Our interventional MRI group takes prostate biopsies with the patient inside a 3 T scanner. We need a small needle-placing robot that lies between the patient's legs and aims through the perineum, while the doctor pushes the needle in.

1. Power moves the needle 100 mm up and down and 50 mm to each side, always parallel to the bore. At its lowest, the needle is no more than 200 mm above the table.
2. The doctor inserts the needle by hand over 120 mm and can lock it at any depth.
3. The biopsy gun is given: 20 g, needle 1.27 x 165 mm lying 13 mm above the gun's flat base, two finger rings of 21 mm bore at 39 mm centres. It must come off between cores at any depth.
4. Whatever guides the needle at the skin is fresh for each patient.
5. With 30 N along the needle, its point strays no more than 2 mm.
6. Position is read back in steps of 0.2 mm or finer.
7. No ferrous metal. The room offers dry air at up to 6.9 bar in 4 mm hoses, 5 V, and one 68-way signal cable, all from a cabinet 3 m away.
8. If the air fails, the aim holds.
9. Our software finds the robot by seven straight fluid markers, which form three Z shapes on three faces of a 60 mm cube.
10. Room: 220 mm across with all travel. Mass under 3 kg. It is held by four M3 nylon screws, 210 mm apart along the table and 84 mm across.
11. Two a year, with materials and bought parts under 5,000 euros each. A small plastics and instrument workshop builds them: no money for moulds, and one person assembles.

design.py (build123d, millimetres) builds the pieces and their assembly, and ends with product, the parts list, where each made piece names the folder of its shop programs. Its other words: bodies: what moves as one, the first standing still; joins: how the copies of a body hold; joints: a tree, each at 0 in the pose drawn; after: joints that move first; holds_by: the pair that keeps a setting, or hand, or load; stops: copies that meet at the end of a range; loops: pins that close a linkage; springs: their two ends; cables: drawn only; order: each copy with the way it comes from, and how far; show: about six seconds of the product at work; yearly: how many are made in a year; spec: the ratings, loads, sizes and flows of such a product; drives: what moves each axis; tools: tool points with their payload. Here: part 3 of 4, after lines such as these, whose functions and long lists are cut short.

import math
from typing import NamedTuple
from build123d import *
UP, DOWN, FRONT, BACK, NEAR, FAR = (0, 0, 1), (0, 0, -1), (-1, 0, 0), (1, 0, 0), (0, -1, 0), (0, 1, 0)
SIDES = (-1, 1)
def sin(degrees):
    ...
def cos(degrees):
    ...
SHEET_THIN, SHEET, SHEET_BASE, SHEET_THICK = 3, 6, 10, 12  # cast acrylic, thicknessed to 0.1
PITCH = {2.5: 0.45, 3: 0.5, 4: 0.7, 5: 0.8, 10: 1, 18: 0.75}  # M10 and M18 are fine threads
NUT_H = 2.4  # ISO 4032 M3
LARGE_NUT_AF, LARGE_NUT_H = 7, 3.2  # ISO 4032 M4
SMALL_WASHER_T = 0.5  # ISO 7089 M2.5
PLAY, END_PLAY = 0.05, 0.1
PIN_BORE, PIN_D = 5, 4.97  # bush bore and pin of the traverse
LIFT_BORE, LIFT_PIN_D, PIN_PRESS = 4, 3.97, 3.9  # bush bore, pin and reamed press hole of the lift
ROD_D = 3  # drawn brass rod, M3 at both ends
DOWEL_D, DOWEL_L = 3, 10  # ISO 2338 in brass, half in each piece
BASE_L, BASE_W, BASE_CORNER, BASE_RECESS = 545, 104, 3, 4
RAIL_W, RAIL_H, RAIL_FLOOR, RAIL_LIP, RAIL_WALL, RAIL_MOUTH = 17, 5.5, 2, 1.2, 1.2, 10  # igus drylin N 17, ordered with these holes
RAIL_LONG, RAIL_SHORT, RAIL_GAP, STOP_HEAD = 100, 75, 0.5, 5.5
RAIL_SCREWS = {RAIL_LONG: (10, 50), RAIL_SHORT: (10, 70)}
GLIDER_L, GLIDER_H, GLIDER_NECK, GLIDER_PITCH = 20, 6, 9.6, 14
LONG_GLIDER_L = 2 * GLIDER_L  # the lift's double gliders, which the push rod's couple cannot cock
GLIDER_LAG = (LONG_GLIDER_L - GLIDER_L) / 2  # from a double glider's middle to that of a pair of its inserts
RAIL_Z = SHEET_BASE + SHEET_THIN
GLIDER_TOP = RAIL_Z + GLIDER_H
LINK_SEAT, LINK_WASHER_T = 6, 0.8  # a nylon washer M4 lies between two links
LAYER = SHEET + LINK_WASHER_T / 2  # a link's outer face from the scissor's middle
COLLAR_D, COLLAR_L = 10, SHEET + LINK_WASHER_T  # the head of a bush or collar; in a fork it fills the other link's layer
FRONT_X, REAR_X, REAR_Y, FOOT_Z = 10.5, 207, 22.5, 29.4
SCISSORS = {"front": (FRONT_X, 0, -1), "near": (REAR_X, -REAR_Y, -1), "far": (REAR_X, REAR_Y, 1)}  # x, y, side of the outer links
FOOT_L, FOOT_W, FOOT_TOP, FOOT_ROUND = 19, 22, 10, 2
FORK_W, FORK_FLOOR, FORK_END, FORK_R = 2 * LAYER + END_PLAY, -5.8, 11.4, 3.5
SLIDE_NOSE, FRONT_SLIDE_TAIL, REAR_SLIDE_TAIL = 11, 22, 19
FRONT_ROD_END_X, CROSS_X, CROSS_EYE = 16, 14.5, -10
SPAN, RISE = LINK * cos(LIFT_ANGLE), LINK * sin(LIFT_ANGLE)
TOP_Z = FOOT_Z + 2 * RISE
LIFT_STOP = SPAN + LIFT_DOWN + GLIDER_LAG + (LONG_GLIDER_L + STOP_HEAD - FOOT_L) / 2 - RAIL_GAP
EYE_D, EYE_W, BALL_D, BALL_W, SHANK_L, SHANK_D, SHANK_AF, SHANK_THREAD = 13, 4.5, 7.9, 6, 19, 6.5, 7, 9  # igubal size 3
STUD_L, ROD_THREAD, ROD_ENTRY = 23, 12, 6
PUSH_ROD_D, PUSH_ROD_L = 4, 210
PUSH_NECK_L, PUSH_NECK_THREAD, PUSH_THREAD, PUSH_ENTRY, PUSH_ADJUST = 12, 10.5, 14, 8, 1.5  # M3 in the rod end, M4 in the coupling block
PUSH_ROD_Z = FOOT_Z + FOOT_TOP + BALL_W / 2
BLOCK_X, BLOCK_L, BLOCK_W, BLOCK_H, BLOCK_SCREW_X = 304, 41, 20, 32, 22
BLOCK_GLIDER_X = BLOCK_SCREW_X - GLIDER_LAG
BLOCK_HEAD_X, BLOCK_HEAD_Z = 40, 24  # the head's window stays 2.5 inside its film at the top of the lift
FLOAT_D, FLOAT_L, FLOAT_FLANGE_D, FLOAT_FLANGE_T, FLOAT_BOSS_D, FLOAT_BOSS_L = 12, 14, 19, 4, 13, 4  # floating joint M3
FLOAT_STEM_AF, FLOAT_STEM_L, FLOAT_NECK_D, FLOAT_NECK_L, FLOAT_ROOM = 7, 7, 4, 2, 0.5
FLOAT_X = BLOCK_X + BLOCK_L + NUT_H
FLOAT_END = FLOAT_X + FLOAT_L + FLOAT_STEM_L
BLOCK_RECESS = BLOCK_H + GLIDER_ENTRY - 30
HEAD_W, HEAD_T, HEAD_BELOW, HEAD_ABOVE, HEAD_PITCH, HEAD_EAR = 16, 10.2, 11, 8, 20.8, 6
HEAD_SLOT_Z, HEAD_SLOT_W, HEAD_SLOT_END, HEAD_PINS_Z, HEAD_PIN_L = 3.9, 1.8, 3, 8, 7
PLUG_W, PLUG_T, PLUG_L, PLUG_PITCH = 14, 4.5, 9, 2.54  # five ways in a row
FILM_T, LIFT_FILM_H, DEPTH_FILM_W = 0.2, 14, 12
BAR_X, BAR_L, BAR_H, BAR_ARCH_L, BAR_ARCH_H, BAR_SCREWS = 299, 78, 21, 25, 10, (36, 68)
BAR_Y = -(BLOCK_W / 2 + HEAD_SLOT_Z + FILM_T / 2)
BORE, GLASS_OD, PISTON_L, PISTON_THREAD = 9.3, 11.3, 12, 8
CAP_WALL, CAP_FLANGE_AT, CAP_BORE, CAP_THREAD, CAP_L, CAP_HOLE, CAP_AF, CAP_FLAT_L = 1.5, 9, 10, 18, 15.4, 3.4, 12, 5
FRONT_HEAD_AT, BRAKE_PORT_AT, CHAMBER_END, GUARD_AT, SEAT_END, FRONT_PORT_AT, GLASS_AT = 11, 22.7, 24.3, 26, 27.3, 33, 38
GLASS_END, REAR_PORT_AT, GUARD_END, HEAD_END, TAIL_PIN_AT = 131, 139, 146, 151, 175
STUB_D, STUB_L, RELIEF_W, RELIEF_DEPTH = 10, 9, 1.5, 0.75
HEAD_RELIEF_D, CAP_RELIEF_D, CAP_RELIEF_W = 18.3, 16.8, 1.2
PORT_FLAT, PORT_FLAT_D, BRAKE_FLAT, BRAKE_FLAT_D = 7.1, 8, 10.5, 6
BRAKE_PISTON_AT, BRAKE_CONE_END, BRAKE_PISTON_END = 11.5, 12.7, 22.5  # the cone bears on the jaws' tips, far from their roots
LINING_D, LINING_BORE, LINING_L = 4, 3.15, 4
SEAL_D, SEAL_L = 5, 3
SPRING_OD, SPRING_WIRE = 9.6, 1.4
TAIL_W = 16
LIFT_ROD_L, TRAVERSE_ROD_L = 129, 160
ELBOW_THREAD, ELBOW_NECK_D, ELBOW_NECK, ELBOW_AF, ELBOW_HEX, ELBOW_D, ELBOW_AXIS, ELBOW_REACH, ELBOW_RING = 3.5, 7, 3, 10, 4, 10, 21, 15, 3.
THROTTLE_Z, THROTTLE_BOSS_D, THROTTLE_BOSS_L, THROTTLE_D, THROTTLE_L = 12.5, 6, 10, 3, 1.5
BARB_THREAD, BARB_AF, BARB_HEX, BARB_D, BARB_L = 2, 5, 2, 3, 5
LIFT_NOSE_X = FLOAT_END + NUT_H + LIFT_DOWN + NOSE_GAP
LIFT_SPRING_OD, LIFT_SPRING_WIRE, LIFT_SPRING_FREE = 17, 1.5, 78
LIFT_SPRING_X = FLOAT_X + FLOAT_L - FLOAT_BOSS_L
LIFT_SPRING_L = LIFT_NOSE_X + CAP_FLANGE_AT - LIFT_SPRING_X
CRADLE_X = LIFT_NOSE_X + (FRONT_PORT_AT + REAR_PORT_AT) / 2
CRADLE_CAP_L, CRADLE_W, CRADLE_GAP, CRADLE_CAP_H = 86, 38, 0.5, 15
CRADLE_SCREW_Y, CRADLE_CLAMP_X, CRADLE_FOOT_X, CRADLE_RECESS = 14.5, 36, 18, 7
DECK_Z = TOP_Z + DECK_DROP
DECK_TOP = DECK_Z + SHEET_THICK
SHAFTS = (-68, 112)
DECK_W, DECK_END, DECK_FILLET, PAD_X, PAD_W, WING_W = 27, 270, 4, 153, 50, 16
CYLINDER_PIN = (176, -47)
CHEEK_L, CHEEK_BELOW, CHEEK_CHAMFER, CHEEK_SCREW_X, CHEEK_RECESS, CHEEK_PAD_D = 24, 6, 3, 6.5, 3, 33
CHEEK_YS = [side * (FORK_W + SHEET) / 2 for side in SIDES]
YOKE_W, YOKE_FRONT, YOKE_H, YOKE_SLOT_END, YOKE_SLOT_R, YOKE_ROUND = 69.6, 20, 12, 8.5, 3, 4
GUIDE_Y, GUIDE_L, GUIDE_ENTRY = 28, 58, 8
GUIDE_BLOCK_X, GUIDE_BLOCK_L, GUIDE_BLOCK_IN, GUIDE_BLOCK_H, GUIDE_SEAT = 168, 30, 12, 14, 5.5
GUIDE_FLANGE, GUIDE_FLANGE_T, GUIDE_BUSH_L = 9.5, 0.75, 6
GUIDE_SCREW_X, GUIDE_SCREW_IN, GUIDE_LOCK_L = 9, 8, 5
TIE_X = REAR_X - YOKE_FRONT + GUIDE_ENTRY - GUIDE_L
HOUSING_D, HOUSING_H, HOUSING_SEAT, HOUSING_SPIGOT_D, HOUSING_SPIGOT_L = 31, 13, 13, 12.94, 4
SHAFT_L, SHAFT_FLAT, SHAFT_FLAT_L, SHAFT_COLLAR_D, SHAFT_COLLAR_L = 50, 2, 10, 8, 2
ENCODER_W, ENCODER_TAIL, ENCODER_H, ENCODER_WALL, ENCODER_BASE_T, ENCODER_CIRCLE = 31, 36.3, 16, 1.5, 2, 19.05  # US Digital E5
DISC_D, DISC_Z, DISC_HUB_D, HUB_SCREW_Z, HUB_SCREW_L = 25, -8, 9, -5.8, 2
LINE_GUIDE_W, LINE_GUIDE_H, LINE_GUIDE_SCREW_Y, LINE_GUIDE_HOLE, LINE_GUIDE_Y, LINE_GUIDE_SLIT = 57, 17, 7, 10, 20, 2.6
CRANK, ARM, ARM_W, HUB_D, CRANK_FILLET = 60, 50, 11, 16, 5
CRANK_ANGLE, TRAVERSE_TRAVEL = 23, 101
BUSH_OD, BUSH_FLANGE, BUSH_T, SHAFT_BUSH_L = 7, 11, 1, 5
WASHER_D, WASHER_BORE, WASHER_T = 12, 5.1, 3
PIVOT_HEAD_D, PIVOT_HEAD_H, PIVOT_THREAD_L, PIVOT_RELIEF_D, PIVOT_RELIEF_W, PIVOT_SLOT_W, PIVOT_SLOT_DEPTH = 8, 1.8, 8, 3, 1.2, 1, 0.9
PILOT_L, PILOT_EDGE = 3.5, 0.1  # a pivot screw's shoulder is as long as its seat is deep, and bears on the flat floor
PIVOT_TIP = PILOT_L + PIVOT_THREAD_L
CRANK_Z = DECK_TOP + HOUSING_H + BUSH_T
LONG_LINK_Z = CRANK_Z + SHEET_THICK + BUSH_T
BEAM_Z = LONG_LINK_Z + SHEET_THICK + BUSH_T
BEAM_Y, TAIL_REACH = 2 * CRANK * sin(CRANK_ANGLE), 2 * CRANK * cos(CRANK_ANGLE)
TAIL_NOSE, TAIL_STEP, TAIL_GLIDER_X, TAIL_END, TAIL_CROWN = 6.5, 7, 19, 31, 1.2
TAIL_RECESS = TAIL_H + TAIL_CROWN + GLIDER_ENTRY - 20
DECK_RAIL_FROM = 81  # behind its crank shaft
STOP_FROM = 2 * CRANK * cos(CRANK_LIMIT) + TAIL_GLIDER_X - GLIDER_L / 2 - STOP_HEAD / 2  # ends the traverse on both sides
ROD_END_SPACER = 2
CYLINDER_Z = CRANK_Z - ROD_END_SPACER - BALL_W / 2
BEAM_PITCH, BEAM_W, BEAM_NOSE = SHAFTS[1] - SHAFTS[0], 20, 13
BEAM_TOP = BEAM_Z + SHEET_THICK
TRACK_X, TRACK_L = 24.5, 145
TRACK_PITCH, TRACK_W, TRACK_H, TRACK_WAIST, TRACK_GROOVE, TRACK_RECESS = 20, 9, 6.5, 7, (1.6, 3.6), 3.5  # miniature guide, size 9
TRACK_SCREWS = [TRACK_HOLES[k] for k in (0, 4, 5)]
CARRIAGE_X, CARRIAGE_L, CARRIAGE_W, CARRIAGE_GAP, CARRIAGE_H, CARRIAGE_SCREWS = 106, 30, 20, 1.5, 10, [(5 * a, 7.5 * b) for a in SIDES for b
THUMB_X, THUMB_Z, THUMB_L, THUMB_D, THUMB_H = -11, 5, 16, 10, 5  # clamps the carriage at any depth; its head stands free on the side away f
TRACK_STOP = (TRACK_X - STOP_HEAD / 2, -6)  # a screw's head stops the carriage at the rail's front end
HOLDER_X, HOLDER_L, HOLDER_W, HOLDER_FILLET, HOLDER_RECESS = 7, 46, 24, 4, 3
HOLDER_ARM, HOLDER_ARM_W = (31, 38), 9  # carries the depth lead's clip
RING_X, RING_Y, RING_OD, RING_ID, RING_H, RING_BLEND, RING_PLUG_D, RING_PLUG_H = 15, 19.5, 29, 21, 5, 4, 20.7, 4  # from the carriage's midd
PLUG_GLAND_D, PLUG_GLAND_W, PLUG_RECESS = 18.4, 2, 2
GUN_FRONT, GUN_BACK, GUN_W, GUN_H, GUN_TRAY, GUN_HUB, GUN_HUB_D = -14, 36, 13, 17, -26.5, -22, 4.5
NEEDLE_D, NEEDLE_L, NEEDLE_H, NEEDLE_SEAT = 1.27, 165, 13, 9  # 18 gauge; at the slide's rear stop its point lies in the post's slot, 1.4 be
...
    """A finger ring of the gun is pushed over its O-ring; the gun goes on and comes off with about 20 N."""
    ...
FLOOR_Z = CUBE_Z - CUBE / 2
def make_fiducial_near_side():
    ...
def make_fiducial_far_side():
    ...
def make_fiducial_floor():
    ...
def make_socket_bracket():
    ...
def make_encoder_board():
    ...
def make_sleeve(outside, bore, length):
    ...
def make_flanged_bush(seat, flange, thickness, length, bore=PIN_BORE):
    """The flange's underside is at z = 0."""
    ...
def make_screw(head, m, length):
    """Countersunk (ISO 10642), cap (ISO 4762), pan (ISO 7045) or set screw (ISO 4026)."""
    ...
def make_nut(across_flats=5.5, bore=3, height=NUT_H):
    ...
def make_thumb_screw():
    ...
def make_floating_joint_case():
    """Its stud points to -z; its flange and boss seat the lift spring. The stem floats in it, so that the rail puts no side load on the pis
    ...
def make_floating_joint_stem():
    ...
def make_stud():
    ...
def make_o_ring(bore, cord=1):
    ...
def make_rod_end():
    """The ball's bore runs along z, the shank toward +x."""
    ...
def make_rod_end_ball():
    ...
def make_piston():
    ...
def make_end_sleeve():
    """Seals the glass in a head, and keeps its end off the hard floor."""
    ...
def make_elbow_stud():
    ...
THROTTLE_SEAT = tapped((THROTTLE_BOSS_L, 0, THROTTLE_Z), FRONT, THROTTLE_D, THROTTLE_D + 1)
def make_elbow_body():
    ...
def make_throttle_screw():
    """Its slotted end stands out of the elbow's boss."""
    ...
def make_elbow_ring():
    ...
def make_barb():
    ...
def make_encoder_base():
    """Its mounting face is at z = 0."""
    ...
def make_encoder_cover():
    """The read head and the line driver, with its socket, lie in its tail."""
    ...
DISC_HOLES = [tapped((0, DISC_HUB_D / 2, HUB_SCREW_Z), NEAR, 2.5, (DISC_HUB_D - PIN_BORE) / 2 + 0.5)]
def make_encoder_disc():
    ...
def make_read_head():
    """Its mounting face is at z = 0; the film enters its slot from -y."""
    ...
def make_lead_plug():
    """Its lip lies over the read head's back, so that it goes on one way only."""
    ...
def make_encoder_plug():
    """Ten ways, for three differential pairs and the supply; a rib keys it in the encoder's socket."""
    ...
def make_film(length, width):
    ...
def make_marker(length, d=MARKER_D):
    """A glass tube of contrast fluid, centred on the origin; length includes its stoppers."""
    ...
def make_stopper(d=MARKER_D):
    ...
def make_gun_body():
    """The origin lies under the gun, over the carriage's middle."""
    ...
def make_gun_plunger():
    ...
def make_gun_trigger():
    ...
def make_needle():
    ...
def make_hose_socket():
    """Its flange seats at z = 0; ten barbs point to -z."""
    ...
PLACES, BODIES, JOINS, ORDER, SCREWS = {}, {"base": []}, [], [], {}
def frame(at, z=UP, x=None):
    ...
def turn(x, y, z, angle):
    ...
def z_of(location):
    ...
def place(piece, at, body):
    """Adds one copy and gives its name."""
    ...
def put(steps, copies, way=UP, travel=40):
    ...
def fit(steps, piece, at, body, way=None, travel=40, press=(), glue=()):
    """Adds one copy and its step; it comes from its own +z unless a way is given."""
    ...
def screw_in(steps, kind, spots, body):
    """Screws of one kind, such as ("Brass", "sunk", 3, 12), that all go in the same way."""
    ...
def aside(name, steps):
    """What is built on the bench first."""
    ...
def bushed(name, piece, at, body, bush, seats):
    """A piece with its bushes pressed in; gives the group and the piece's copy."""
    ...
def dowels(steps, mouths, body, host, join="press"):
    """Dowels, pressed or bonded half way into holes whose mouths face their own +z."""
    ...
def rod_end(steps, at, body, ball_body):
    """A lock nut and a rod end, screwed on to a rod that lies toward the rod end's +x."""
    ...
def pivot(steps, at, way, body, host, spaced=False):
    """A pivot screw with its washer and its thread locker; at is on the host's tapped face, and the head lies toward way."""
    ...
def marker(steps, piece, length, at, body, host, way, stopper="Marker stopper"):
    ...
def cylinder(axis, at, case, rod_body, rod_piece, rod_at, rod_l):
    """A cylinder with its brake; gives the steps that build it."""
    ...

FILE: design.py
def elbows(steps, axis, body, swivels):
    """Both air elbows of a cylinder, turned from its tail by these angles."""
    at, HOSE_ENDS[axis] = CYLINDERS[axis]["at"], []
    for station, swivel in zip((FRONT_PORT_AT, REAR_PORT_AT), swivels):
        seat = at * frame((PORT_FLAT, 0, station), BACK, UP) * Rot(0, 0, swivel)
        mouth = seat * frame((ELBOW_REACH, 0, ELBOW_AXIS), BACK)
        throttle = place("Throttle screw", seat * frame(THROTTLE_SEAT.at, BACK), body)
        put(steps, [place("Elbow stud", seat, body), place("Elbow body", seat, body), place("Elbow ring", mouth, body), throttle], z_of(seat), 10)
        HOSE_ENDS[axis].append(mouth * Pos(0, 0, ELBOW_RING))
    HOSE_ENDS[axis].append(at * frame((0, BRAKE_FLAT + BARB_HEX + BARB_L, BRAKE_PORT_AT), FAR))


def read_head(steps, name, at, body, way):
    """A read head with its lead's plug."""
    head = fit(steps, "Read head", at, body, way, 25)
    seat = at * frame((0, HEAD_ABOVE, HEAD_PINS_Z), FAR, BACK)
    fit(steps, "Lead plug", seat, body, travel=10, press=[head])
    LEAD_ENDS[name] = seat * Pos(0, 0, PLUG_L)
    return [at * Pos(side * HEAD_PITCH / 2, 0, HEAD_T) for side in SIDES]


CYLINDERS, HOSE_ENDS, LEAD_ENDS, JOINTS, LOOPS = {}, {}, {}, [], []


def hinge(name, on, moves, at, axis):
    JOINTS.append({"name": name, "type": "hinge", "on": on, "moves": moves, "at": list(at), "axis": list(axis)})


def loop(one, other, at, axis):
    LOOPS.append({"between": [one, other], "at": list(at), "axis": list(axis)})


def lay_base(steps):
    """Everything that is screwed from below comes here, so that the base is turned over only once."""
    base = fit(steps, "Base board", Location(), "base")
    dowels(steps, [Pos(x, y, SHEET_BASE) for x, y in FOOT_DOWELS + FRAME_DOWELS], "base", base)
    for name, (x, y) in LIFT_RAILS.items():
        fit(steps, "Rail strip", Pos(x, y, SHEET_BASE), "base")
        fit(steps, "Long rail", Pos(x, y, RAIL_Z), "base")
        screw_in(steps, ("Brass", "sunk", 3, 12), [Pos(x + s, y, RAIL_Z + RAIL_FLOOR) for s in RAIL_SCREWS[RAIL_LONG]], "base")
        middle = BLOCK_X + BLOCK_GLIDER_X if name == "centre" else SCISSORS[name][0] + SPAN + GLIDER_LAG
        fit(steps, "Long glider", Pos(middle, y, RAIL_Z), "lift rod", BACK, 60)
        STOP_SCREWS[f"{name} rail"], = screw_in(steps, ("Brass", "cap", 3, 12), [Pos(x + LIFT_STOP, y, RAIL_Z + RAIL_FLOOR)], "base")
    for x, y, _ in SCISSORS.values():
        fit(steps, "Fixed foot", Pos(x, y, FOOT_Z), "base")
    bar = fit(steps, "Strip bar", frame((BAR_X, BAR_Y, SHEET_BASE), NEAR, BACK), "base", UP)
    fit(bench := [], "Socket bracket", frame((SOCKET_X, SOCKET_Y, SHEET_BASE), BACK, FAR), "base")
    fit(bench, "Hose socket", SOCKET_SEAT, "base")
    fit(bench, "Socket nut", SOCKET_SEAT * Pos(0, 0, -SHEET_BASE - SOCKET_NUT_H), "base", FRONT, 20)
    put(steps, aside("hose socket", bench))
    for kind, spots in ((("Brass", "cap", 3, 12), FOOT_SCREWS), (("Nylon", "pan", 3, 12), STRIP_BAR_SCREWS + BRACKET_SCREWS)):
        screw_in(steps, kind, [frame((x, y, BASE_RECESS), DOWN) for x, y in spots], "base")
    fit(steps, "Lift film", frame((BAR_X, BAR_Y + FILM_T, GLIDER_TOP + BLOCK_HEAD_Z - HEAD_SLOT_END - 0.7 - LIFT_FILM_H), NEAR, BACK), "base", UP, glue=[bar])
    spots = [Pos(BOARD_X + x, BOARD_Y + y, SHEET_BASE) for x, y in BOARD_HOLES]
    put(steps, [place("Spacer M3x5", at, "base") for at in spots], UP, 10)
    fit(steps, "Encoder board", Pos(BOARD_X, BOARD_Y, SHEET_BASE + BOARD_LIFT), "base")
    screw_in(steps, ("Nylon", "pan", 3, 16), [at * Pos(0, 0, BOARD_LIFT + BOARD_T) for at in spots], "base")


def lay_lift_cylinder(steps):
    unit = cylinder("lift", frame((LIFT_NOSE_X, 0, FOOT_Z), BACK, UP), "base", "lift rod", "Lift piston rod", FLOAT_END - ROD_ENTRY - LIFT_NOSE_X, LIFT_ROD_L)
    joint = frame((FLOAT_X, 0, FOOT_Z), BACK, UP)
    fit(unit, "Brass nut M3", joint * Pos(0, 0, FLOAT_END - FLOAT_X), "lift rod", FRONT, 10)
    fit(unit, "Lift spring", joint * Pos(0, 0, LIFT_SPRING_X - FLOAT_X), "base", FRONT, 35)
    put(unit, [place("Floating joint case", joint, "lift rod"), place("Floating joint stem", joint * Pos(0, 0, FLOAT_L), "lift rod")], FRONT, 8)
    fit(unit, "Nylon nut M3", joint * Pos(0, 0, -NUT_H), "lift rod", FRONT, 10)
    fit(steps, "Cylinder cradle", Pos(CRADLE_X, 0, SHEET_BASE), "base")
    screw_in(steps, ("Brass", "cap", 3, 20), [Pos(x, y, FOOT_Z - CRADLE_RECESS) for x, y in CRADLE_SCREWS], "base")
    put(steps, aside("lift cylinder", unit), UP, 50)
    cap_top = FOOT_Z + CRADLE_GAP + CRADLE_CAP_H
    cap = fit(steps, "Cylinder cap", frame((CRADLE_X, 0, cap_top), DOWN, BACK), "base", UP)
    JOINS.extend([[half, CYLINDERS["lift"]["guard"], "clamp"] for half in (cap, "Cylinder cradle-1")])
    for x, y in CRADLE_CLAMPS[:2]:
        fit(steps, "Lead clip" if y > 0 else "Hose clip", turn(CRADLE_X + x, y, cap_top, 0 if y > 0 else 180), "base")
    screw_in(steps, ("Nylon", "pan", 4, 30), [Pos(CRADLE_X + x, y, cap_top + 2 * CLIP_WALL * (x < 0)) for x, y in CRADLE_CLAMPS], "base")
    elbows(steps, "lift", "base", (0, 180))


def lay_push_rods(steps):
    for side in SIDES:
        fit(steps, "Rear slide foot", Pos(REAR_X + SPAN, side * REAR_Y, FOOT_Z), "lift rod")
    cross_x = REAR_X + SPAN + CROSS_X
    drive = []
    fit(drive, "Coupling block", Pos(BLOCK_X, 0, GLIDER_TOP), "lift rod")
    rod_ends = [Pos(cross_x + CROSS_EYE, 0, FOOT_Z), Pos(FRONT_X + SPAN + FRONT_ROD_END_X, 0, PUSH_ROD_Z)]
    fit(drive, "Push stud", frame((BLOCK_X + ROD_ENTRY, 0, FOOT_Z), BACK), "lift rod", FRONT, 8)
    fit(drive, "Brass nut M3", frame((BLOCK_X, 0, FOOT_Z), FRONT, FAR), "lift rod", travel=22)
    rod_end(drive, rod_ends[0], "lift rod", "lift rod")
    fit(drive, "Cross bar", Pos(cross_x, 0, FOOT_Z), "lift rod", DOWN)
    screw_in(drive, ("Brass", "pan", 3, 12), [rod_ends[0] * Pos(0, 0, BALL_W / 2)], "lift rod")
    fit(rod := [], "Push rod", frame((BLOCK_X + PUSH_ENTRY - PUSH_ROD_L, 0, PUSH_ROD_Z), BACK, FAR), "lift rod")
    fit(rod, "Brass nut M4", frame((BLOCK_X, 0, PUSH_ROD_Z), FRONT, FAR), "lift rod", BACK, PUSH_THREAD)
    put(drive, aside("push rod", rod), FRONT, PUSH_ENTRY + 2)
    rod_end(drive, rod_ends[1], "lift rod", "lift rod")
    seats = read_head(drive, "lift head", frame((BLOCK_X + BLOCK_HEAD_X, -BLOCK_W / 2, GLIDER_TOP + BLOCK_HEAD_Z), NEAR, BACK), "lift rod", NEAR)
    screw_in(drive, ("Nylon", "pan", 2.5, 16), seats, "lift rod")
    steps.append({"put": aside("coupling block", drive), "path": [[-ROD_ENTRY - 1, 0, 0], [0, 0, 50]]})
    steps.append({"put": [place("Front slide foot", Pos(FRONT_X + SPAN, 0, FOOT_Z), "lift rod")], "path": [[-FRONT_SLIDE_TAIL, 0, 0], [0, 0, 30]]})
    screw_in(steps, ("Brass", "sunk", 3, 8), [Pos(x + SPAN + side * GLIDER_PITCH / 2, y, FOOT_Z + FORK_FLOOR) for x, y, _ in SCISSORS.values() for side in SIDES], "lift rod")
    screw_in(steps, ("Brass", "cap", 3, 30), [Pos(BLOCK_X + x, 0, GLIDER_TOP + BLOCK_H - BLOCK_RECESS) for x in BLOCK_SCREW_XS], "lift rod")
    for side in SIDES:
        screw_in(steps, ("Brass", "sunk", 3, 28), [frame((cross_x, side * (REAR_Y + FOOT_W / 2), FOOT_Z), (0, side, 0))], "lift rod")
    screw_in(steps, ("Brass", "pan", 3, 16), [rod_ends[1] * Pos(0, 0, BALL_W / 2)], "lift rod")

def lay_scissor(steps, name):
    """A cross of two links; on it a third link, whose top stays over the fixed foot, and a half link.

    Each pin is fast in an inner link's collar and runs in an outer link's bush. A link's end that stands in a fork has its bush's head turned inward.
    """
    x, y, out = SCISSORS[name]
    links = {"fixed link": (out, (SPAN / 2, RISE / 2), 1, ("foot", "cross", "knee")), "half link": (out, (SPAN / 4, 1.25 * RISE), 1, ("elbow", "upper cross")),
             "sliding link": (-out, (SPAN / 2, RISE / 2), -1, ("elbow", "cross", "foot")), "top link": (-out, (SPAN / 2, 1.5 * RISE), -1, ("top", "upper cross", "knee"))}
    groups, at, collars, bench = {}, {}, {}, []
    for role, (side, (u, v), slope, keys) in links.items():
        seat, body = frame((x + u, y + side * LAYER, FOOT_Z + v), (0, -side, 0), (SPAN, 0, slope * RISE)), f"{name} {role}"
        piece, holes = ("Half link", HALF_LINK_HOLES) if role == "half link" else ("Scissor link", SCISSOR_LINK_HOLES)
        link = fit(link_steps := [], piece, seat, body)
        for key, hole in zip(keys, holes):
            in_fork = key in ("foot", "top")
            mouth = seat * (Pos(hole.at) if in_fork else frame((hole.at[0], 0, 0), DOWN))
            bush = fit(link_steps, "Link bush" if in_fork or side == out else "Collar", mouth, body, travel=10, press=[link])
            if not in_fork and side != out:
                at[key], collars[key] = (mouth.position.X, y, mouth.position.Z), (bush, body)
        groups[role] = aside(body, link_steps)
    for role in ("fixed link", "half link"):
        put(bench, groups[role], (0, -out, 0))
    for key, (collar, body) in collars.items():
        middle = frame(at[key], (0, out, 0))
        fit(bench, "Scissor pin", middle * Pos(0, 0, LAYER + COLLAR_L + PLAY), body, travel=30, press=[collar])
        fit(bench, "Link washer", middle * Pos(0, 0, -LINK_WASHER_T / 2), body, (0, -out, 0), 16)
    for role in ("sliding link", "top link"):
        put(bench, groups[role], (0, -out, 0))
    put(steps, aside(f"{name} scissor", bench))
    index = list(SCISSORS).index(name)
    slide_foot = "Front slide foot-1" if name == "front" else f"Rear slide foot-{index}"
    for u, body, foot in ((0, "base", f"Fixed foot-{index + 1}"), (SPAN, "lift rod", slide_foot)):
        fit(steps, "Foot pin", frame((x + u, y - out * FOOT_W / 2, FOOT_Z), (0, out, 0)), body, travel=FOOT_W + 2, press=[foot])
    hinge(f"{name} foot", "base", f"{name} fixed link", (x, y, FOOT_Z), FAR)
    hinge(f"{name} sliding foot", "lift rod", f"{name} sliding link", (x + SPAN, y, FOOT_Z), FAR)
    hinge(f"{name} knee", f"{name} fixed link", f"{name} top link", at["knee"], FAR)
    hinge(f"{name} elbow", f"{name} sliding link", f"{name} half link", at["elbow"], FAR)
    loop(f"{name} fixed link", f"{name} sliding link", at["cross"], FAR)
    loop(f"{name} half link", f"{name} top link", at["upper cross"], FAR)


def lay_deck(steps):
    """The deck is finished on the bench, with its traverse, where a driver reaches it from both sides."""
    group, _ = bushed("bare deck", "Deck", Pos(0, 0, DECK_Z), "deck", "Pivot bush", [Pos(*CYLINDER_PIN, SHEET_THICK)])
    put(bench := [], group)
    cheeks = [fit(bench, "Deck cheek", frame((FRONT_X, y + SHEET / 2, TOP_Z), NEAR, BACK), "deck", DOWN) for y in CHEEK_YS]
    screw_in(bench, ("Nylon", "pan", 3, 16), [Pos(x, y, DECK_TOP - CHEEK_RECESS) for x, y in CHEEK_SCREWS], "deck")
    for end, x in zip(("front", "rear"), SHAFTS):
        group, _ = bushed(f"{end} housing", "Shaft housing", Pos(x, 0, DECK_TOP), "deck", "Shaft bush", [Pos(0, 0, HOUSING_H), frame((0, 0, -HOUSING_SPIGOT_L), DOWN)])
        put(bench, group)
        crank, under = f"{end} crank", Pos(x, 0, DECK_Z)
        fit(bench, "Crank shaft", turn(x, 0, CRANK_Z + SHEET_THICK - SHAFT_L, CRANK_ANGLE), crank, DOWN, 45)
        fit(bench, "Encoder base", under, "deck", DOWN, 20)
        screw_in(bench, ("Nylon", "pan", 2.5, 20), [frame((x, y, DECK_Z - ENCODER_BASE_T), DOWN) for _, y in ENCODER_SCREWS], "deck")
        put(bench, [place("Encoder disc", under, crank), place("Encoder hub screw", under * frame((0, PIN_D / 2 + HUB_SCREW_L, HUB_SCREW_Z), FAR), crank)], DOWN, 20)
        cover = fit(bench, "Encoder cover", under, "deck", DOWN, 20)
        plug = frame((x + ENCODER_TAIL - PLUG_L / 2, 0, DECK_Z - ENCODER_H / 2), BACK, FAR)
        fit(bench, "Encoder plug", plug, "deck", travel=6, press=[cover])
        LEAD_ENDS[f"{end} encoder"] = plug * Pos(0, 0, PLUG_L)
        fit(bench, "Short rail", Pos(x + DECK_RAIL_FROM, 0, DECK_TOP), "deck")
        screw_in(bench, ("Brass", "sunk", 3, 12), [Pos(x + DECK_RAIL_FROM + u, 0, DECK_TOP + RAIL_FLOOR) for u in RAIL_SCREWS[RAIL_SHORT]], "deck")
        STOP_SCREWS[end], = screw_in(bench, ("Nylon", "cap", 3, 10), [Pos(x + STOP_FROM, 0, DECK_TOP + RAIL_FLOOR)], "deck")
        TAIL_GLIDERS[end] = place("Glider", Pos(x + TAIL_REACH + TAIL_GLIDER_X, 0, DECK_TOP), f"{end} tail")
        bench.append({"put": [TAIL_GLIDERS[end]], "path": [[37, 0, 0], [0, 0, 25]]} if end == "rear" else {"put": [TAIL_GLIDERS[end]], "from": list(BACK), "travel": 37})
    for side in SIDES:
        block = fit(guide := [], "Guide block", turn(GUIDE_BLOCK_X, side * GUIDE_Y, TOP_Z, 90 - 90 * side), "deck")
        for way in SIDES:
            fit(guide, "Guide bush", frame((GUIDE_BLOCK_X + way * GUIDE_BLOCK_L / 2, side * GUIDE_Y, TOP_Z), (way, 0, 0)), "deck", travel=12, press=[block])
        put(bench, aside(block, guide), DOWN)
    for x, y in GUIDE_SCREWS[:2]:
        fit(bench, "Deck clip", turn(x, y, DECK_TOP, 0 if y > 0 else 180), "deck")
    screw_in(bench, ("Nylon", "pan", 3, 20), [Pos(x, y, DECK_TOP + 2 * CLIP_WALL * (x < GUIDE_BLOCK_X)) for x, y in GUIDE_SCREWS], "deck")
    yoke = fit(yoke_steps := [], "Yoke", frame((REAR_X, 0, TOP_Z), DOWN, BACK), "yoke")
    rods = [fit(yoke_steps, "Guide rod", frame((TIE_X, side * GUIDE_Y, TOP_Z), BACK), "yoke", FRONT, 10, glue=[yoke]) for side in SIDES]
    put(bench, aside("yoke", yoke_steps), BACK, 55)
    bench.append({"put": [place("Tie plate", frame((TIE_X, 0, TOP_Z), BACK, FAR), "yoke")], "path": [[-SHEET - 1, 0, 0], [0, 0, -25]]})
    JOINS.extend([["Tie plate-1", rod, "glue"] for rod in rods])
    fit(bench, "Line guide", frame((DECK_END, 0, DECK_Z + SHEET_THICK / 2), BACK, FAR), "deck")
    screw_in(bench, ("Nylon", "pan", 3, 10), [frame((DECK_END + SHEET_THIN, side * LINE_GUIDE_SCREW_Y, DECK_Z + SHEET_THICK / 2), BACK) for side in SIDES], "deck")
    lay_traverse(bench)
    put(steps, aside("deck", bench))
    fit(steps, "Scissor pin", frame((FRONT_X, CHEEK_YS[0] - SHEET / 2, TOP_Z), NEAR), "deck", travel=30, glue=cheeks)
    for side in SIDES:
        fit(steps, "Scissor pin", frame((REAR_X, side * YOKE_W / 2, TOP_Z), (0, side, 0)), "yoke", travel=30, glue=[yoke])
        loop("yoke", f"{'near' if side < 0 else 'far'} top link", (REAR_X, side * REAR_Y, TOP_Z), FAR)
    for side in SIDES:
        lock, = screw_in(steps, ("Brass", "set", 3, GUIDE_LOCK_L), [frame((GUIDE_BLOCK_X, side * (GUIDE_Y + LIFT_PIN_D / 2 + GUIDE_LOCK_L), TOP_Z), (0, side, 0))], "deck")
    hinge("deck pin", "front top link", "deck", (FRONT_X, 0, TOP_Z), FAR)
    JOINTS.append({"name": "levelling slide", "type": "slide", "on": "deck", "moves": "yoke", "at": [GUIDE_BLOCK_X, GUIDE_Y, TOP_Z], "axis": list(BACK), "holds_by": [lock, rods[-1]]})


def arm_pin(angle):
    """Where the cylinder's rod end lies at that crank angle."""
    return Vector(SHAFTS[0] + ARM * sin(angle), -ARM * cos(angle), CYLINDER_Z)


def cylinder_span(angle):
    return (Vector(*CYLINDER_PIN, CYLINDER_Z) - arm_pin(angle)).length


def lay_traverse(steps):
    bench, bar_z = [], CRANK_Z - WASHER_T - BUSH_T - SHEET_THICK
    bar_pins = [(x - ARM * sin(CRANK_ANGLE), ARM * cos(CRANK_ANGLE), CRANK_Z) for x in SHAFTS]
    bar, _ = bushed("coupling bar", "Coupling bar", Pos(bar_pins[0][0] + BEAM_PITCH / 2, bar_pins[0][1], bar_z), "coupling bar", "Pivot bush", [Pos(hole.at) for hole in COUPLING_BAR_HOLES])
    put(bench, bar)
    for end, x, bar_pin in zip(("front", "rear"), SHAFTS, bar_pins):
        crank, link, tail = f"{end} crank", f"{end} long link", f"{end} tail"
        middle, tail_pin = (x + TAIL_REACH / 2, BEAM_Y / 2, LONG_LINK_Z), (x + TAIL_REACH, 0, LONG_LINK_Z)
        fit(bench, "Thrust washer", frame(bar_pin, DOWN), crank, UP, 5)
        group, host = bushed(crank, crank.capitalize(), turn(x, 0, CRANK_Z, CRANK_ANGLE), crank, "Pivot bush", [Pos(CRANK, 0, SHEET_THICK)])
        put(bench, group)
        pivot(bench, bar_pin, DOWN, crank, host, spaced=True)
        LONG_LINKS[end] = fit(bench, "Long link", turn(*middle, -CRANK_ANGLE), link)
        pivot(bench, middle, DOWN, link, LONG_LINKS[end])
        block = frame((tail_pin[0], SHEET_THICK / 2, DECK_TOP + GLIDER_H), NEAR, BACK)
        put(bench, bushed(tail, "Tail block", block, tail, "Pivot bush", [frame(TAIL_BLOCK_HOLES[0].at, FAR)])[0], DOWN)
        pivot(bench, tail_pin, DOWN, link, LONG_LINKS[end])
        hinge(crank, "deck", crank, (x, 0, DECK_TOP + HOUSING_H / 2), UP)
        hinge(link, crank, link, middle, UP)
        JOINTS.append({"name": tail, "type": "slide", "on": "deck", "moves": tail, "at": [tail_pin[0] + TAIL_GLIDER_X, 0, DECK_TOP + GLIDER_H / 2], "axis": list(BACK)})
        loop(link, tail, tail_pin, UP)
    put(steps, aside("linkage", bench))
    for end, x in zip(("front", "rear"), SHAFTS):
        screw_in(steps, ("Brass", "set", 3, 6), [turn(x, 0, CRANK_Z + SHEET_THICK / 2, CRANK_ANGLE) * frame((-SHAFT_FLAT - 6, 0, 0), FRONT)], f"{end} crank")
        screw_in(steps, ("Nylon", "pan", 3, 20), [Pos(x + TAIL_REACH + hole.at[0], 0, CRANK_Z + SHEET_THICK + TAIL_CROWN - TAIL_RECESS) for hole in TAIL_BLOCK_HOLES[1:]], f"{end} tail")
    hinge("coupling bar", "front crank", "coupling bar", bar_pins[0], UP)
    loop("rear crank", "coupling bar", bar_pins[1], UP)
    pin, tail_pin = arm_pin(CRANK_ANGLE), Vector(*CYLINDER_PIN, CYLINDER_Z)
    aft = (tail_pin - pin).normalized()
    rod_at = TAIL_PIN_AT - cylinder_span(CRANK_ANGLE) + SHANK_L - 7
    unit = cylinder("traverse", frame(tail_pin - aft * TAIL_PIN_AT, aft, DOWN), "cylinder", "traverse rod", "Traverse piston rod", rod_at, TRAVERSE_ROD_L)
    elbows(unit, "traverse", "cylinder", (20, 20))
    tail = fit(unit, "Cylinder tail", frame(tail_pin - Vector(0, 0, TAIL_W / 2), UP, aft), "cylinder", tuple(aft), 12, glue=[CYLINDERS["traverse"]["rear_head"]])
    rod_end(unit, frame(pin, UP, aft), "traverse rod", "front crank")
    put(steps, aside("traverse cylinder", unit), NEAR, 30)
    pivot(steps, (*CYLINDER_PIN, CYLINDER_Z - TAIL_W / 2), DOWN, "cylinder", tail)
    fit(steps, "Spacer M3x2", Pos(pin.X, pin.Y, CRANK_Z - ROD_END_SPACER), "front crank", NEAR, 12)
    screw_in(steps, ("Brass", "pan", 3, 20), [frame((pin.X, pin.Y, CYLINDER_Z - BALL_W / 2), DOWN)], "front crank")
    hinge("cylinder swing", "deck", "cylinder", (*CYLINDER_PIN, DECK_TOP), UP)
    LOOPS.append({"between": ["front crank", "traverse rod"], "type": "ball", "at": list(pin), "axis": list(UP)})


def lay_beam(steps):
    origin = Pos(SHAFTS[0], BEAM_Y, BEAM_Z)
    group, beam = bushed("bare beam", "Needle beam", origin, "beam", "Pivot bush", [frame((x, 0, 0), DOWN) for x in (0, BEAM_PITCH)])
    put(bench := [], group)
    marker(bench, "Beam marker", BEAM_MARKER_L, origin * frame((BEAM_MARKER_X, 0, BEAM_POCKET_DEPTH - MARKER_SLOT / 2), BACK), "beam", beam, DOWN)
    marker(bench, "Cross marker", BEAM_W, origin * frame((CROSS_MARKER_X, 0, CROSS_MARKER_Z), FAR), "beam", beam, NEAR, "Cross marker stopper")
    top = origin * Pos(0, 0, SHEET_THICK)
    fit(bench, "Needle rail", top * Pos(TRACK_X, 0, 0), "beam")
    screw_in(bench, ("Brass", "cap", 3, 12), [top * Pos(TRACK_X + x, 0, TRACK_H - TRACK_RECESS) for x in TRACK_SCREWS], "beam")
    STOP_SCREWS["needle rail"], = screw_in(bench, ("Nylon", "cap", 3, 10), [top * Pos(*TRACK_STOP, 0)], "beam")
    fit(bench, "Depth film", top * Pos(DEPTH_FILM_X, DEPTH_HEAD_Y - HEAD_SLOT_END - 0.7 - DEPTH_FILM_W, 0), "beam", glue=[beam])
    post = origin * frame((-BEAM_NOSE, 0, 0), FRONT, NEAR)
    dowels(bench, [post * Pos(side * POST_DOWEL_Y, POST_SCREW_Z, 0) for side in SIDES], "beam", beam, "glue")
    slide, carriage = [], top * Pos(CARRIAGE_X, 0, 0)
    fit(slide, "Needle carriage", carriage, "needle slide")
    fit(slide, "Gun holder", carriage * Pos(0, 0, CARRIAGE_H), "needle slide")
    gun = carriage * Pos(0, 0, CARRIAGE_H + SHEET)
    screw_in(slide, ("Nylon", "pan", 3, 6), [gun * Pos(x, y, -HOLDER_RECESS) for x, y in CARRIAGE_SCREWS], "needle slide")
    grips = []
    for side in SIDES:
        fit(slide, "Ring plug", gun * Pos(RING_X, side * RING_Y, 0), "needle slide")
        grips.append(fit(slide, "Gun O-ring", gun * Pos(RING_X, side * RING_Y, RING_PLUG_H / 2), "needle slide", travel=5))
    screw_in(slide, ("Nylon", "pan", 3, 8), [gun * Pos(RING_X, side * RING_Y, RING_PLUG_H - PLUG_RECESS) for side in SIDES], "needle slide")
    for x, y in DEPTH_HEAD_SCREWS:
        fit(slide, "Spacer M2.5x6", carriage * Pos(x, y, CARRIAGE_H - DEPTH_SPACER), "needle slide", DOWN, 10)
    seats = read_head(slide, "depth head", carriage * frame((RING_X, DEPTH_HEAD_Y, CARRIAGE_H - DEPTH_SPACER), DOWN, FRONT), "needle slide", DOWN)
    put(slide, [place("Washer M2.5", seat, "needle slide") for seat in seats], DOWN, 5)
    screw_in(slide, ("Nylon", "pan", 2.5, 22), [seat * Pos(0, 0, SMALL_WASHER_T) for seat in seats], "needle slide")
    fit(slide, "Slide clip", SLIDE_CLIP_SEAT, "needle slide", travel=10)
    screw_in(slide, ("Nylon", "pan", 3, 8), [SLIDE_CLIP_SEAT * Pos(0, 0, 2 * CLIP_WALL)], "needle slide")
    put(bench, aside("needle slide", slide), BACK, 110)
    fit(bench, "Thumb screw", carriage * frame((THUMB_X, -TRACK_W / 2 - THUMB_L, THUMB_Z), NEAR), "needle slide", travel=THUMB_L + 2)
    put(steps, aside("beam", bench))
    BEAM_WASHERS.extend(pivot(steps, (x, BEAM_Y, BEAM_Z - BUSH_T), UP, f"{end} long link", LONG_LINKS[end]) for end, x in zip(("front", "rear"), SHAFTS))
    fit(steps, "Guide post", post, "beam", travel=DOWEL_L)
    screw_in(steps, ("Nylon", "pan", 3, 12), [post * Pos(0, POST_SCREW_Z, SHEET)], "beam")
    parts = [place(piece, gun, "needle slide") for piece in ("Gun body", "Gun plunger", "Gun trigger")]
    put(steps, [*parts, place("Needle", gun * frame((GUN_HUB + NEEDLE_SEAT, 0, NEEDLE_H), FRONT, UP), "needle slide")])
    JOINS.extend([[parts[0], grip, "press"] for grip in grips])
    hinge("beam pin", "front long link", "beam", (SHAFTS[0], BEAM_Y, BEAM_Z), UP)
    loop("rear long link", "beam", (SHAFTS[1], BEAM_Y, BEAM_Z), UP)


def lay_fiducial(steps):
    floor = fit(bench := [], "Fiducial floor", Pos(0, 0, FLOOR_Z - SHEET / 2), "base")
    marker(bench, "Long marker", MARKER_LONG, frame((CUBE_X, 0, FLOOR_Z), (1, 1, 0)), "base", floor, UP)
    for piece, side in (("Fiducial near side", -1), ("Fiducial far side", 1)):
        y, way = side * CUBE / 2, (0, side, 0)
        plate = fit(bench, piece, frame((0, y + SHEET / 2, 0), NEAR, BACK), "base", way, 10, glue=[floor])
        marker(bench, "Long marker", MARKER_LONG, frame((CUBE_X, y, CUBE_Z), (1, 0, side)), "base", plate, way)
        for level in SIDES:
            marker(bench, "Short marker", MARKER_SHORT, frame((CUBE_X, y, CUBE_Z + level * CUBE / 2), BACK), "base", plate, way)
    put(steps, aside("fiducial", bench), UP, 120)
    screw_in(steps, ("Brass", "pan", 3, 16), [Pos(x, y, SHEET_BASE + FRAME_TOE_H) for x, y in FRAME_SCREWS], "base")


MAIN, STOP_SCREWS, TAIL_GLIDERS, LONG_LINKS, BEAM_WASHERS = [], {}, {}, {}, []
SOCKET_SEAT = frame((SOCKET_X + SHEET_BASE, SOCKET_Y, SHEET_BASE + SOCKET_Z), BACK, FAR)
SLIDE_CLIP_SEAT = Pos(SHAFTS[0] + CARRIAGE_X, BEAM_Y, BEAM_TOP) * frame((*HOLDER_ARM, CARRIAGE_H), DOWN, FRONT)
for lay in (lay_base, lay_lift_cylinder, lay_push_rods):
    lay(MAIN)
for scissor in SCISSORS:
    lay_scissor(MAIN, scissor)
for lay in (lay_fiducial, lay_deck, lay_beam):
    lay(MAIN)


# ================================================================ Parts list
def thread(male, m, start, end):
    return {"male": male, "d": m, "pitch": PITCH.get(m, 1), "from": list(start), "to": list(end)}


def taps(holes):
    return [thread(False, h.d, h.at, Vector(h.at) + Vector(h.along) * h.depth) for h in holes if h.kind == "tapped"]


def rod_threads(length):
    return [thread(True, 3, (0, 0, 0), (0, 0, ROD_THREAD)), thread(True, 3, (0, 0, length - ROD_THREAD), (0, 0, length))]


def made(material, finish, threads=()):
    return {"material": material, "finish": finish, **({"threads": list(threads)} if threads else {})}


def bought(name, material, finish, grams, threads=()):
    return {"bought": name, "grams": grams, **made(material, finish, threads)}


CLEAR, WHITE, BLACK, BRASS = ("acrylic", "clear"), ("acetal (POM)", "#ecebe4 plastic"), ("acetal (POM)", "black plastic"), ("brass C360", "brass")
PALE, YELLOW, BLUE = "#e3dcc4 plastic", "#b9c63f plastic", "#3f9fd0 plastic"
PIVOT_THREAD = [thread(True, 4, (0, 0, -PIVOT_TIP), (0, 0, -PILOT_L - PIVOT_RELIEF_W))]
PUSH_ROD_THREADS = [thread(True, ROD_D, (0, 0, 0), (0, 0, PUSH_NECK_THREAD)), thread(True, PUSH_ROD_D, (0, 0, PUSH_ROD_L - PUSH_THREAD), (0, 0, PUSH_ROD_L))]
GLASS_SET = "glass air cylinder 9.3 x 93 with matched graphite piston, 6.9 bar, 46.8 N"
ELBOW = "push-in elbow M5 with its gasket, 4 mm tube, swivelling, with throttle, 10 bar"
ENCODER = "optical rotary encoder E5, 1250 lines, differential line driver, 5 V 60 mA"
ROD_END = "plastic female rod end M3, bore 3"
FLOAT = "plastic floating joint M3 for a piston rod, 0.5 mm and 5 degrees off line, no end play, 150 N"
GUN = f"MR-safe biopsy gun 18 G x {NEEDLE_L}"
MADE = {
    "Base board": made("acrylic", "#a8905e plastic"),
    "Rail strip": made(*CLEAR),
    "Fixed foot": made(*WHITE), "Front slide foot": made(*WHITE), "Rear slide foot": made(*WHITE), "Cross bar": made(*WHITE),
    "Coupling block": made(*WHITE, taps(BLOCK_HOLES)), "Push rod": made(*BRASS, PUSH_ROD_THREADS),
    "Strip bar": made("acrylic", WHITE[1]), "Cylinder cradle": made(*WHITE), "Cylinder cap": made(*WHITE),
    "Scissor link": made(*CLEAR), "Half link": made(*CLEAR), "Scissor pin": made(*BRASS), "Foot pin": made(*BRASS),
    "Collar": made(WHITE[0], PALE), "Link bush": made(WHITE[0], PALE),
    "Brake cap": made(*BLACK, [thread(True, CAP_THREAD, (0, 0, FRONT_HEAD_AT + CAP_RELIEF_W), (0, 0, CAP_L))]),
    "Front head": made("PC", BLACK[1], [thread(False, CAP_THREAD, (0, 0, FRONT_HEAD_AT), (0, 0, CAP_L))]),
    "Rear head": made("PC", BLACK[1], [thread(True, STUB_D, (0, 0, HEAD_END + RELIEF_W), (0, 0, HEAD_END + STUB_L))]),
    "Brake piston": made(*WHITE), "Brake collet": made("PC", BLACK[1]), "Guard tube": made("PC", CLEAR[1]), "Cylinder tail": made(*CLEAR, taps(CYLINDER_TAIL_HOLES)),
    "Lift piston rod": made(*BRASS, rod_threads(LIFT_ROD_L)), "Traverse piston rod": made(*BRASS, rod_threads(TRAVERSE_ROD_L)),
    "Deck": made(*CLEAR), "Deck cheek": made(*CLEAR), "Yoke": made(*CLEAR), "Guide rod": made(*BRASS), "Guide block": made(*CLEAR),
    "Tie plate": made(*CLEAR), "Shaft housing": made("phenolic laminate", "#4a2012 plastic"), "Crank shaft": made("aluminium 7075-T6", "aluminium"), "Line guide": made(*CLEAR),
    "Front crank": made(*CLEAR, taps(FRONT_CRANK_HOLES)), "Rear crank": made(*CLEAR, taps(REAR_CRANK_HOLES)), "Long link": made(*CLEAR, taps(LONG_LINK_HOLES)),
    "Coupling bar": made(*CLEAR), "Tail block": made(*CLEAR), "Pivot screw": made(*BRASS, PIVOT_THREAD), "Bar pivot screw": made(*BRASS, PIVOT_THREAD),
    "Thrust washer": made(*BLACK), "Needle beam": made(*CLEAR), "Guide post": made(*CLEAR), "Gun holder": made(*CLEAR),
    "Ring plug": made(*CLEAR), "Fiducial near side": made(*CLEAR), "Fiducial far side": made(*CLEAR), "Fiducial floor": made(*CLEAR),
    "Socket bracket": made(*CLEAR), "Encoder board": made("FR4", "green"),
}
BOUGHT = {
    "Long rail": bought("low-profile guide rail drylin N 17 x 100", "aluminium 6063-T6", "aluminium", 12),
    "Short rail": bought("low-profile guide rail drylin N 17 x 75", "aluminium 6063-T6", "aluminium", 9),
    "Glider": bought("plastic glider drylin N 17 with two brass M3 inserts", "PA6", "dark grey plastic", 1.7, taps(glider_holes(GLIDER_L))),
    "Long glider": bought("double plastic glider drylin N 17 x 40 with four brass M3 inserts", "PA6", "dark grey plastic", 3.4, taps(glider_holes(LONG_GLIDER_L))),
    "Needle rail": bought("miniature guide rail size 9 x 145, hard anodised aluminium", "aluminium 6063-T6", "#3b362e paint", 17.4),
    "Needle carriage": bought("miniature sliding carriage size 9, with four brass M3 inserts and a fifth for a clamp screw", "PA6", "#39424c plastic", 6, taps(CARRIAGE_HOLES)),
    "Thumb screw": bought("knurled nylon thumb screw M3 x 16, head 10 x 5", "PA6", "#cfcdc2 plastic", 0.6, [thread(True, 3, (0, 0, 0), (0, 0, -THUMB_L))]),
    "Link washer": {"bought": "NYLON M4", **made("PA6", PALE)},
    "Dowel": {"bought": f"ISO2338 {DOWEL_D}x{DOWEL_L}", **made(*BRASS)},
    "Pivot bush": bought("flanged plain bush 5 x 7 x 15 cut to 13, flange 11, plastic", "PA6", PALE, 0.45),
    "Shaft bush": bought("flanged plain bush 5 x 7 x 5, flange 11, plastic", "PA6", PALE, 0.22),
    "Guide bush": bought("flanged plain bush 4 x 5.5 x 6, flange 9.5, plastic", "PA6", PALE, 0.14),
    "Rod end": bought(ROD_END, "PA6", "black plastic", 1.1, [thread(False, 3, (SHANK_L, 0, 0), (SHANK_L - SHANK_THREAD, 0, 0))]),
    "Rod end ball": bought(ROD_END, "PA6", PALE, 0.3),
    "Floating joint case": bought(FLOAT, "PBT-GF30", "black plastic", 3.3, [thread(True, 3, (0, 0, 0), (0, 0, -NUT_H - ROD_ENTRY))]),
    "Floating joint stem": bought(FLOAT, "PBT-GF30", "black plastic", 0.4, [thread(False, 3, (0, 0, 0), (0, 0, FLOAT_STEM_L))]),
    "Push stud": {"bought": f"ROD M3x{STUD_L}", **made(*BRASS)},
    "Brass nut M3": {"bought": "ISO4032 M3", **made(*BRASS)}, "Nylon nut M3": {"bought": "ISO4032 M3", **made("PA6", "white plastic")},
    "Brass nut M4": {"bought": "ISO4032 M4", **made(*BRASS)},
    "Glass tube": bought(GLASS_SET, "glass", "clear", 6.4),
    "Graphite piston": bought(GLASS_SET, "graphite", "dark grey plastic", 1.3, [thread(False, 3, (0, 0, 0), (0, 0, PISTON_THREAD + 1))]),
    "End sleeve": bought("silicone end sleeve for an 11.3 mm glass tube", "silicone", "#b8402e plastic", 0.45),
    "Lift spring": bought(f"compression spring {LIFT_SPRING_WIRE} x {LIFT_SPRING_OD} x {LIFT_SPRING_FREE}, 11 active coils, ends ground, 0.74 N/mm, non-magnetic, coated black",
                          "beryllium copper", "black paint", 9.2),
    "Brake lining": bought("polyurethane tube 3 x 4, reamed and slit in the collet", "TPU", PALE, 0.03),
    "Rod seal": bought("graphite gap seal 3 x 5 x 3 for a piston rod, bonded in", "graphite", "dark grey plastic", 0.1),
    "Piston O-ring": {"bought": "ORING 15x1", "material": "rubber NBR"}, "Collet O-ring": {"bought": "ORING 5.5x1", "material": "rubber NBR"},  # both with a dry PTFE coat
    "Gun O-ring": {"bought": "ORING 18x1.5", **made("silicone", "white plastic")},
    "Brake spring": bought("compression spring 1.4 x 9.6 x 17, 4.5 active coils, ends ground, 9.3 N/mm, non-magnetic", "beryllium copper", "bronze", 2.1),
    "Elbow stud": bought(ELBOW, "brass C360", "nickel", 3.5, [thread(True, 5, (0, 0, 0), (0, 0, -ELBOW_THREAD))]),
    "Throttle screw": bought(ELBOW, "brass C360", "nickel", 0.2, [thread(True, THROTTLE_D, (0, 0, 0), (0, 0, -THROTTLE_D))]),
    "Elbow body": bought(ELBOW, "PBT-GF30", "black plastic", 2.8, taps([THROTTLE_SEAT])), "Elbow ring": bought(ELBOW, "acetal (POM)", "#c9b820 plastic", 0.2),
    "Brake barb": bought("hose barb fitting M3 with its gasket, hose 4 mm, black nylon", "PA6", "black plastic", 0.1, [thread(True, 3, (0, 0, 0), (0, 0, -BARB_THREAD))]),
    "Encoder base": bought(ENCODER, "PC", "black plastic", 3.5), "Encoder cover": bought(ENCODER, "PC", "black plastic", 17.5),
    "Encoder disc": bought(ENCODER, "aluminium 6061-T6", "aluminium", 1.5, taps(DISC_HOLES)),
    "Encoder hub screw": bought(ENCODER, *BRASS, 0.06, [thread(True, 2.5, (0, 0, 0), (0, 0, -HUB_SCREW_L))]),
    "Read head": bought("optical linear encoder head EM1, 500 lines an inch, 5 V 30 mA", "PC", "#2b2320 plastic", 4),
    "Lead plug": bought("keyed latching 5-way plug of a read head's lead", "PA6", "light grey plastic", 0.6),
    "Encoder plug": bought("keyed latching 10-way plug of an encoder's lead", "PA6", "light grey plastic", 0.9),
    "Lift film": bought("encoder film strip 78 x 14, 500 lines an inch", "PET", "grey plastic", 0.3),
    "Depth film": bought("encoder film strip 130 x 12, 500 lines an inch", "PET", "clear", 0.5),
    "Short marker": bought("MRI marker, glass tube 5 x 39 of contrast fluid", "glass", YELLOW, 1.2),
    "Long marker": bought("MRI marker, glass tube 5 x 61 of contrast fluid", "glass", YELLOW, 1.9),
    "Beam marker": bought("MRI marker, glass tube 5 x 47 of contrast fluid", "glass", YELLOW, 1.4),
    "Cross marker": bought("MRI marker, glass tube 4 x 20 of contrast fluid", "glass", YELLOW, 0.4),
    "Marker stopper": bought("stopper for a 3 mm bore", "silicone", "black plastic", 0.1), "Cross marker stopper": bought("stopper for a 2 mm bore", "silicone", "black plastic", 0.05),
    "Gun body": bought(GUN, "ABS", "white plastic", 15), "Gun plunger": bought(GUN, "ABS", BLUE, 1.6), "Gun trigger": bought(GUN, "ABS", BLUE, 0.5),
    "Needle": bought(GUN, "titanium grade 2", "titanium", 0.8),
    "Hose socket": bought("ten-port panel socket for 4 mm air hose", "acetal (POM)", "white plastic", 18, [thread(True, SOCKET_D, (0, 0, 0), (0, 0, -SHEET_BASE - SOCKET_NOSE))]),
    "Socket nut": bought("plastic panel nut M28x1", "acetal (POM)", "white plastic", 2, [thread(False, SOCKET_D, (0, 0, 0), (0, 0, SOCKET_NUT_H))]),
    **{clip: bought(f"nylon P-clip {bore} mm, 10 wide", "PA6", "white plastic", round(0.08 * bore, 1)) for clip, bore in CLIP_BORES.items()},
    "Washer M2.5": {"bought": "ISO7089 M2.5", **made("PA6", "white plastic")},
    "Spacer M3x2": bought("round spacer M3 x 2, bore 3.2, outside 6, nylon", "PA6", PALE, 0.05),
    "Spacer M3x5": bought("round spacer M3 x 5, bore 3.2, outside 6, nylon", "PA6", "white plastic", 0.1),
    "Spacer M2.5x6": bought("round spacer M2.5 x 6, bore 2.7, outside 5, nylon", "PA6", "white plastic", 0.1),
}
STANDARDS = {"sunk": "ISO10642", "cap": "ISO4762", "pan": "ISO7045", "set": "ISO4026"}
for piece, (stuff, head, m, length) in SCREWS.items():
    BOUGHT[piece] = {"bought": f"{STANDARDS[head]} M{m}x{length}", **(made(*BRASS) if stuff == "Brass" else made("PA6", "#cfcdc2 plastic"))}


def copies(piece, shape):
    return [at * shape for at in PLACES[piece]]


if __name__ == "__main__":
    assembly = Compound(children=[
        *copies("Base board", make_base_board()),  # Base board
        *copies("Rail strip", make_rail_strip()),  # Rail strip
        *copies("Fixed foot", make_fixed_foot()),  # Fixed foot
        *copies("Front slide foot", make_front_slide_foot()),  # Front slide foot
        *copies("Rear slide foot", make_rear_slide_foot()),  # Rear slide foot
        *copies("Cross bar", make_cross_bar()),  # Cross bar
        *copies("Coupling block", make_coupling_block()),  # Coupling block

        *copies("Push rod", make_push_rod()),  # Push rod
        *copies("Strip bar", make_strip_bar()),  # Strip bar
        *copies("Cylinder cradle", make_cylinder_cradle()),  # Cylinder cradle
        *copies("Cylinder cap", make_cylinder_cap()),  # Cylinder cap
        *copies("Scissor link", make_scissor_link()),  # Scissor link
        *copies("Half link", make_half_link()),  # Half link
        *copies("Scissor pin", make_scissor_pin()),  # Scissor pin
        *copies("Foot pin", make_foot_pin()),  # Foot pin
        *copies("Collar", make_collar()),  # Collar
        *copies("Link bush", make_link_bush()),  # Link bush
        *copies("Brake cap", make_brake_cap()),  # Brake cap
        *copies("Front head", make_front_head()),  # Front head
        *copies("Rear head", make_rear_head()),  # Rear head
        *copies("Brake piston", make_brake_piston()),  # Brake piston
        *copies("Brake collet", make_brake_collet()),  # Brake collet
        *copies("Guard tube", make_guard_tube()),  # Guard tube
        *copies("Cylinder tail", make_cylinder_tail()),  # Cylinder tail
        *copies("Lift piston rod", make_lift_piston_rod()),  # Lift piston rod
        *copies("Traverse piston rod", make_traverse_piston_rod()),  # Traverse piston rod
        *copies("Deck", make_deck()),  # Deck
        *copies("Deck cheek", make_deck_cheek()),  # Deck cheek
        *copies("Yoke", make_yoke()),  # Yoke
        *copies("Guide rod", make_guide_rod()),  # Guide rod
        *copies("Guide block", make_guide_block()),  # Guide block
        *copies("Tie plate", make_tie_plate()),  # Tie plate
        *copies("Shaft housing", make_shaft_housing()),  # Shaft housing
        *copies("Crank shaft", make_crank_shaft()),  # Crank shaft
        *copies("Line guide", make_line_guide()),  # Line guide
        *copies("Front crank", make_front_crank()),  # Front crank
        *copies("Rear crank", make_rear_crank()),  # Rear crank
        *copies("Long link", make_long_link()),  # Long link
        *copies("Coupling bar", make_coupling_bar()),  # Coupling bar
        *copies("Tail block", make_tail_block()),  # Tail block
        *copies("Pivot screw", make_pivot_screw()),  # Pivot screw
        *copies("Bar pivot screw", make_bar_pivot_screw()),  # Bar pivot screw
        *copies("Thrust washer", make_thrust_washer()),  # Thrust washer
        *copies("Needle beam", make_needle_beam()),  # Needle beam
        *copies("Guide post", make_guide_post()),  # Guide post
        *copies("Gun holder", make_gun_holder()),  # Gun holder
        *copies("Ring plug", make_ring_plug()),  # Ring plug
        *copies("Fiducial near side", make_fiducial_near_side()),  # Fiducial near side
        *copies("Fiducial far side", make_fiducial_far_side()),  # Fiducial far side
        *copies("Fiducial floor", make_fiducial_floor()),  # Fiducial floor
        *copies("Socket bracket", make_socket_bracket()),  # Socket bracket
        *copies("Encoder board", make_encoder_board()),  # Encoder board
        *copies("Long rail", make_channel_rail(RAIL_LONG)),  # Long rail
        *copies("Short rail", make_channel_rail(RAIL_SHORT)),  # Short rail
        *copies("Glider", make_glider(GLIDER_L)),  # Glider
        *copies("Long glider", make_glider(LONG_GLIDER_L)),  # Long glider
        *copies("Needle rail", make_needle_rail()),  # Needle rail
        *copies("Needle carriage", make_needle_carriage()),  # Needle carriage
        *copies("Thumb screw", make_thumb_screw()),  # Thumb screw
        *copies("Link washer", make_sleeve(9, 4.3, LINK_WASHER_T)),  # Link washer
        *copies("Dowel", make_pin(DOWEL_D, DOWEL_L)),  # Dowel
        *copies("Pivot bush", make_flanged_bush(BUSH_OD, BUSH_FLANGE, BUSH_T, SHEET_THICK + BUSH_T)),  # Pivot bush
        *copies("Shaft bush", make_flanged_bush(BUSH_OD, BUSH_FLANGE, BUSH_T, SHAFT_BUSH_L)),  # Shaft bush
        *copies("Guide bush", make_flanged_bush(GUIDE_SEAT, GUIDE_FLANGE, GUIDE_FLANGE_T, GUIDE_BUSH_L, LIFT_BORE)),  # Guide bush
        *copies("Rod end", make_rod_end()),  # Rod end
        *copies("Rod end ball", make_rod_end_ball()),  # Rod end ball
        *copies("Floating joint case", make_floating_joint_case()),  # Floating joint case
        *copies("Floating joint stem", make_floating_joint_stem()),  # Floating joint stem
        *copies("Push stud", make_stud()),  # Push stud
        *copies("Brass nut M3", make_nut()),  # Brass nut M3
        *copies("Brass nut M4", make_nut(LARGE_NUT_AF, PUSH_ROD_D, LARGE_NUT_H)),  # Brass nut M4
        *copies("Nylon nut M3", make_nut()),  # Nylon nut M3
        *copies("Glass tube", make_sleeve(GLASS_OD, BORE, GLASS_END - GLASS_AT)),  # Glass tube
        *copies("Graphite piston", make_piston()),  # Graphite piston
        *copies("End sleeve", make_end_sleeve()),  # End sleeve
        *copies("Lift spring", make_sleeve(LIFT_SPRING_OD, LIFT_SPRING_OD - 2 * LIFT_SPRING_WIRE, LIFT_SPRING_L)),  # Lift spring
        *copies("Brake lining", make_sleeve(LINING_D, LINING_BORE, LINING_L)),  # Brake lining
        *copies("Rod seal", make_sleeve(SEAL_D - PLAY, ROD_D + PLAY, SEAL_L)),  # Rod seal
        *copies("Piston O-ring", make_o_ring(15)),  # Piston O-ring
        *copies("Collet O-ring", make_o_ring(5.5)),  # Collet O-ring
        *copies("Gun O-ring", make_o_ring(18, 1.5)),  # Gun O-ring
        *copies("Brake spring", make_sleeve(SPRING_OD, SPRING_OD - 2 * SPRING_WIRE, BRAKE_PISTON_AT - CAP_WALL)),  # Brake spring
        *copies("Elbow stud", make_elbow_stud()),  # Elbow stud
        *copies("Elbow body", make_elbow_body()),  # Elbow body
        *copies("Elbow ring", make_elbow_ring()),  # Elbow ring
        *copies("Throttle screw", make_throttle_screw()),  # Throttle screw
        *copies("Brake barb", make_barb()),  # Brake barb
        *copies("Encoder base", make_encoder_base()),  # Encoder base
        *copies("Encoder cover", make_encoder_cover()),  # Encoder cover
        *copies("Encoder disc", make_encoder_disc()),  # Encoder disc
        *copies("Encoder hub screw", make_screw("set", 2.5, HUB_SCREW_L)),  # Encoder hub screw
        *copies("Read head", make_read_head()),  # Read head
        *copies("Lead plug", make_lead_plug()),  # Lead plug
        *copies("Encoder plug", make_encoder_plug()),  # Encoder plug
        *copies("Lift film", make_film(BAR_L, LIFT_FILM_H)),  # Lift film
        *copies("Depth film", make_film(DEPTH_FILM_L, DEPTH_FILM_W)),  # Depth film
        *copies("Short marker", make_marker(MARKER_SHORT)),  # Short marker
        *copies("Long marker", make_marker(MARKER_LONG)),  # Long marker
        *copies("Beam marker", make_marker(BEAM_MARKER_L)),  # Beam marker
        *copies("Cross marker", make_marker(BEAM_W, CROSS_MARKER_D)),  # Cross marker
        *copies("Marker stopper", make_stopper()),  # Marker stopper
        *copies("Cross marker stopper", make_stopper(CROSS_MARKER_D)),  # Cross marker stopper
        *copies("Gun body", make_gun_body()),  # Gun body
        *copies("Gun plunger", make_gun_plunger()),  # Gun plunger
        *copies("Gun trigger", make_gun_trigger()),  # Gun trigger
        *copies("Needle", make_needle()),  # Needle
        *copies("Hose socket", make_hose_socket()),  # Hose socket
        *copies("Socket nut", make_nut(32, SOCKET_D, SOCKET_NUT_H)),  # Socket nut
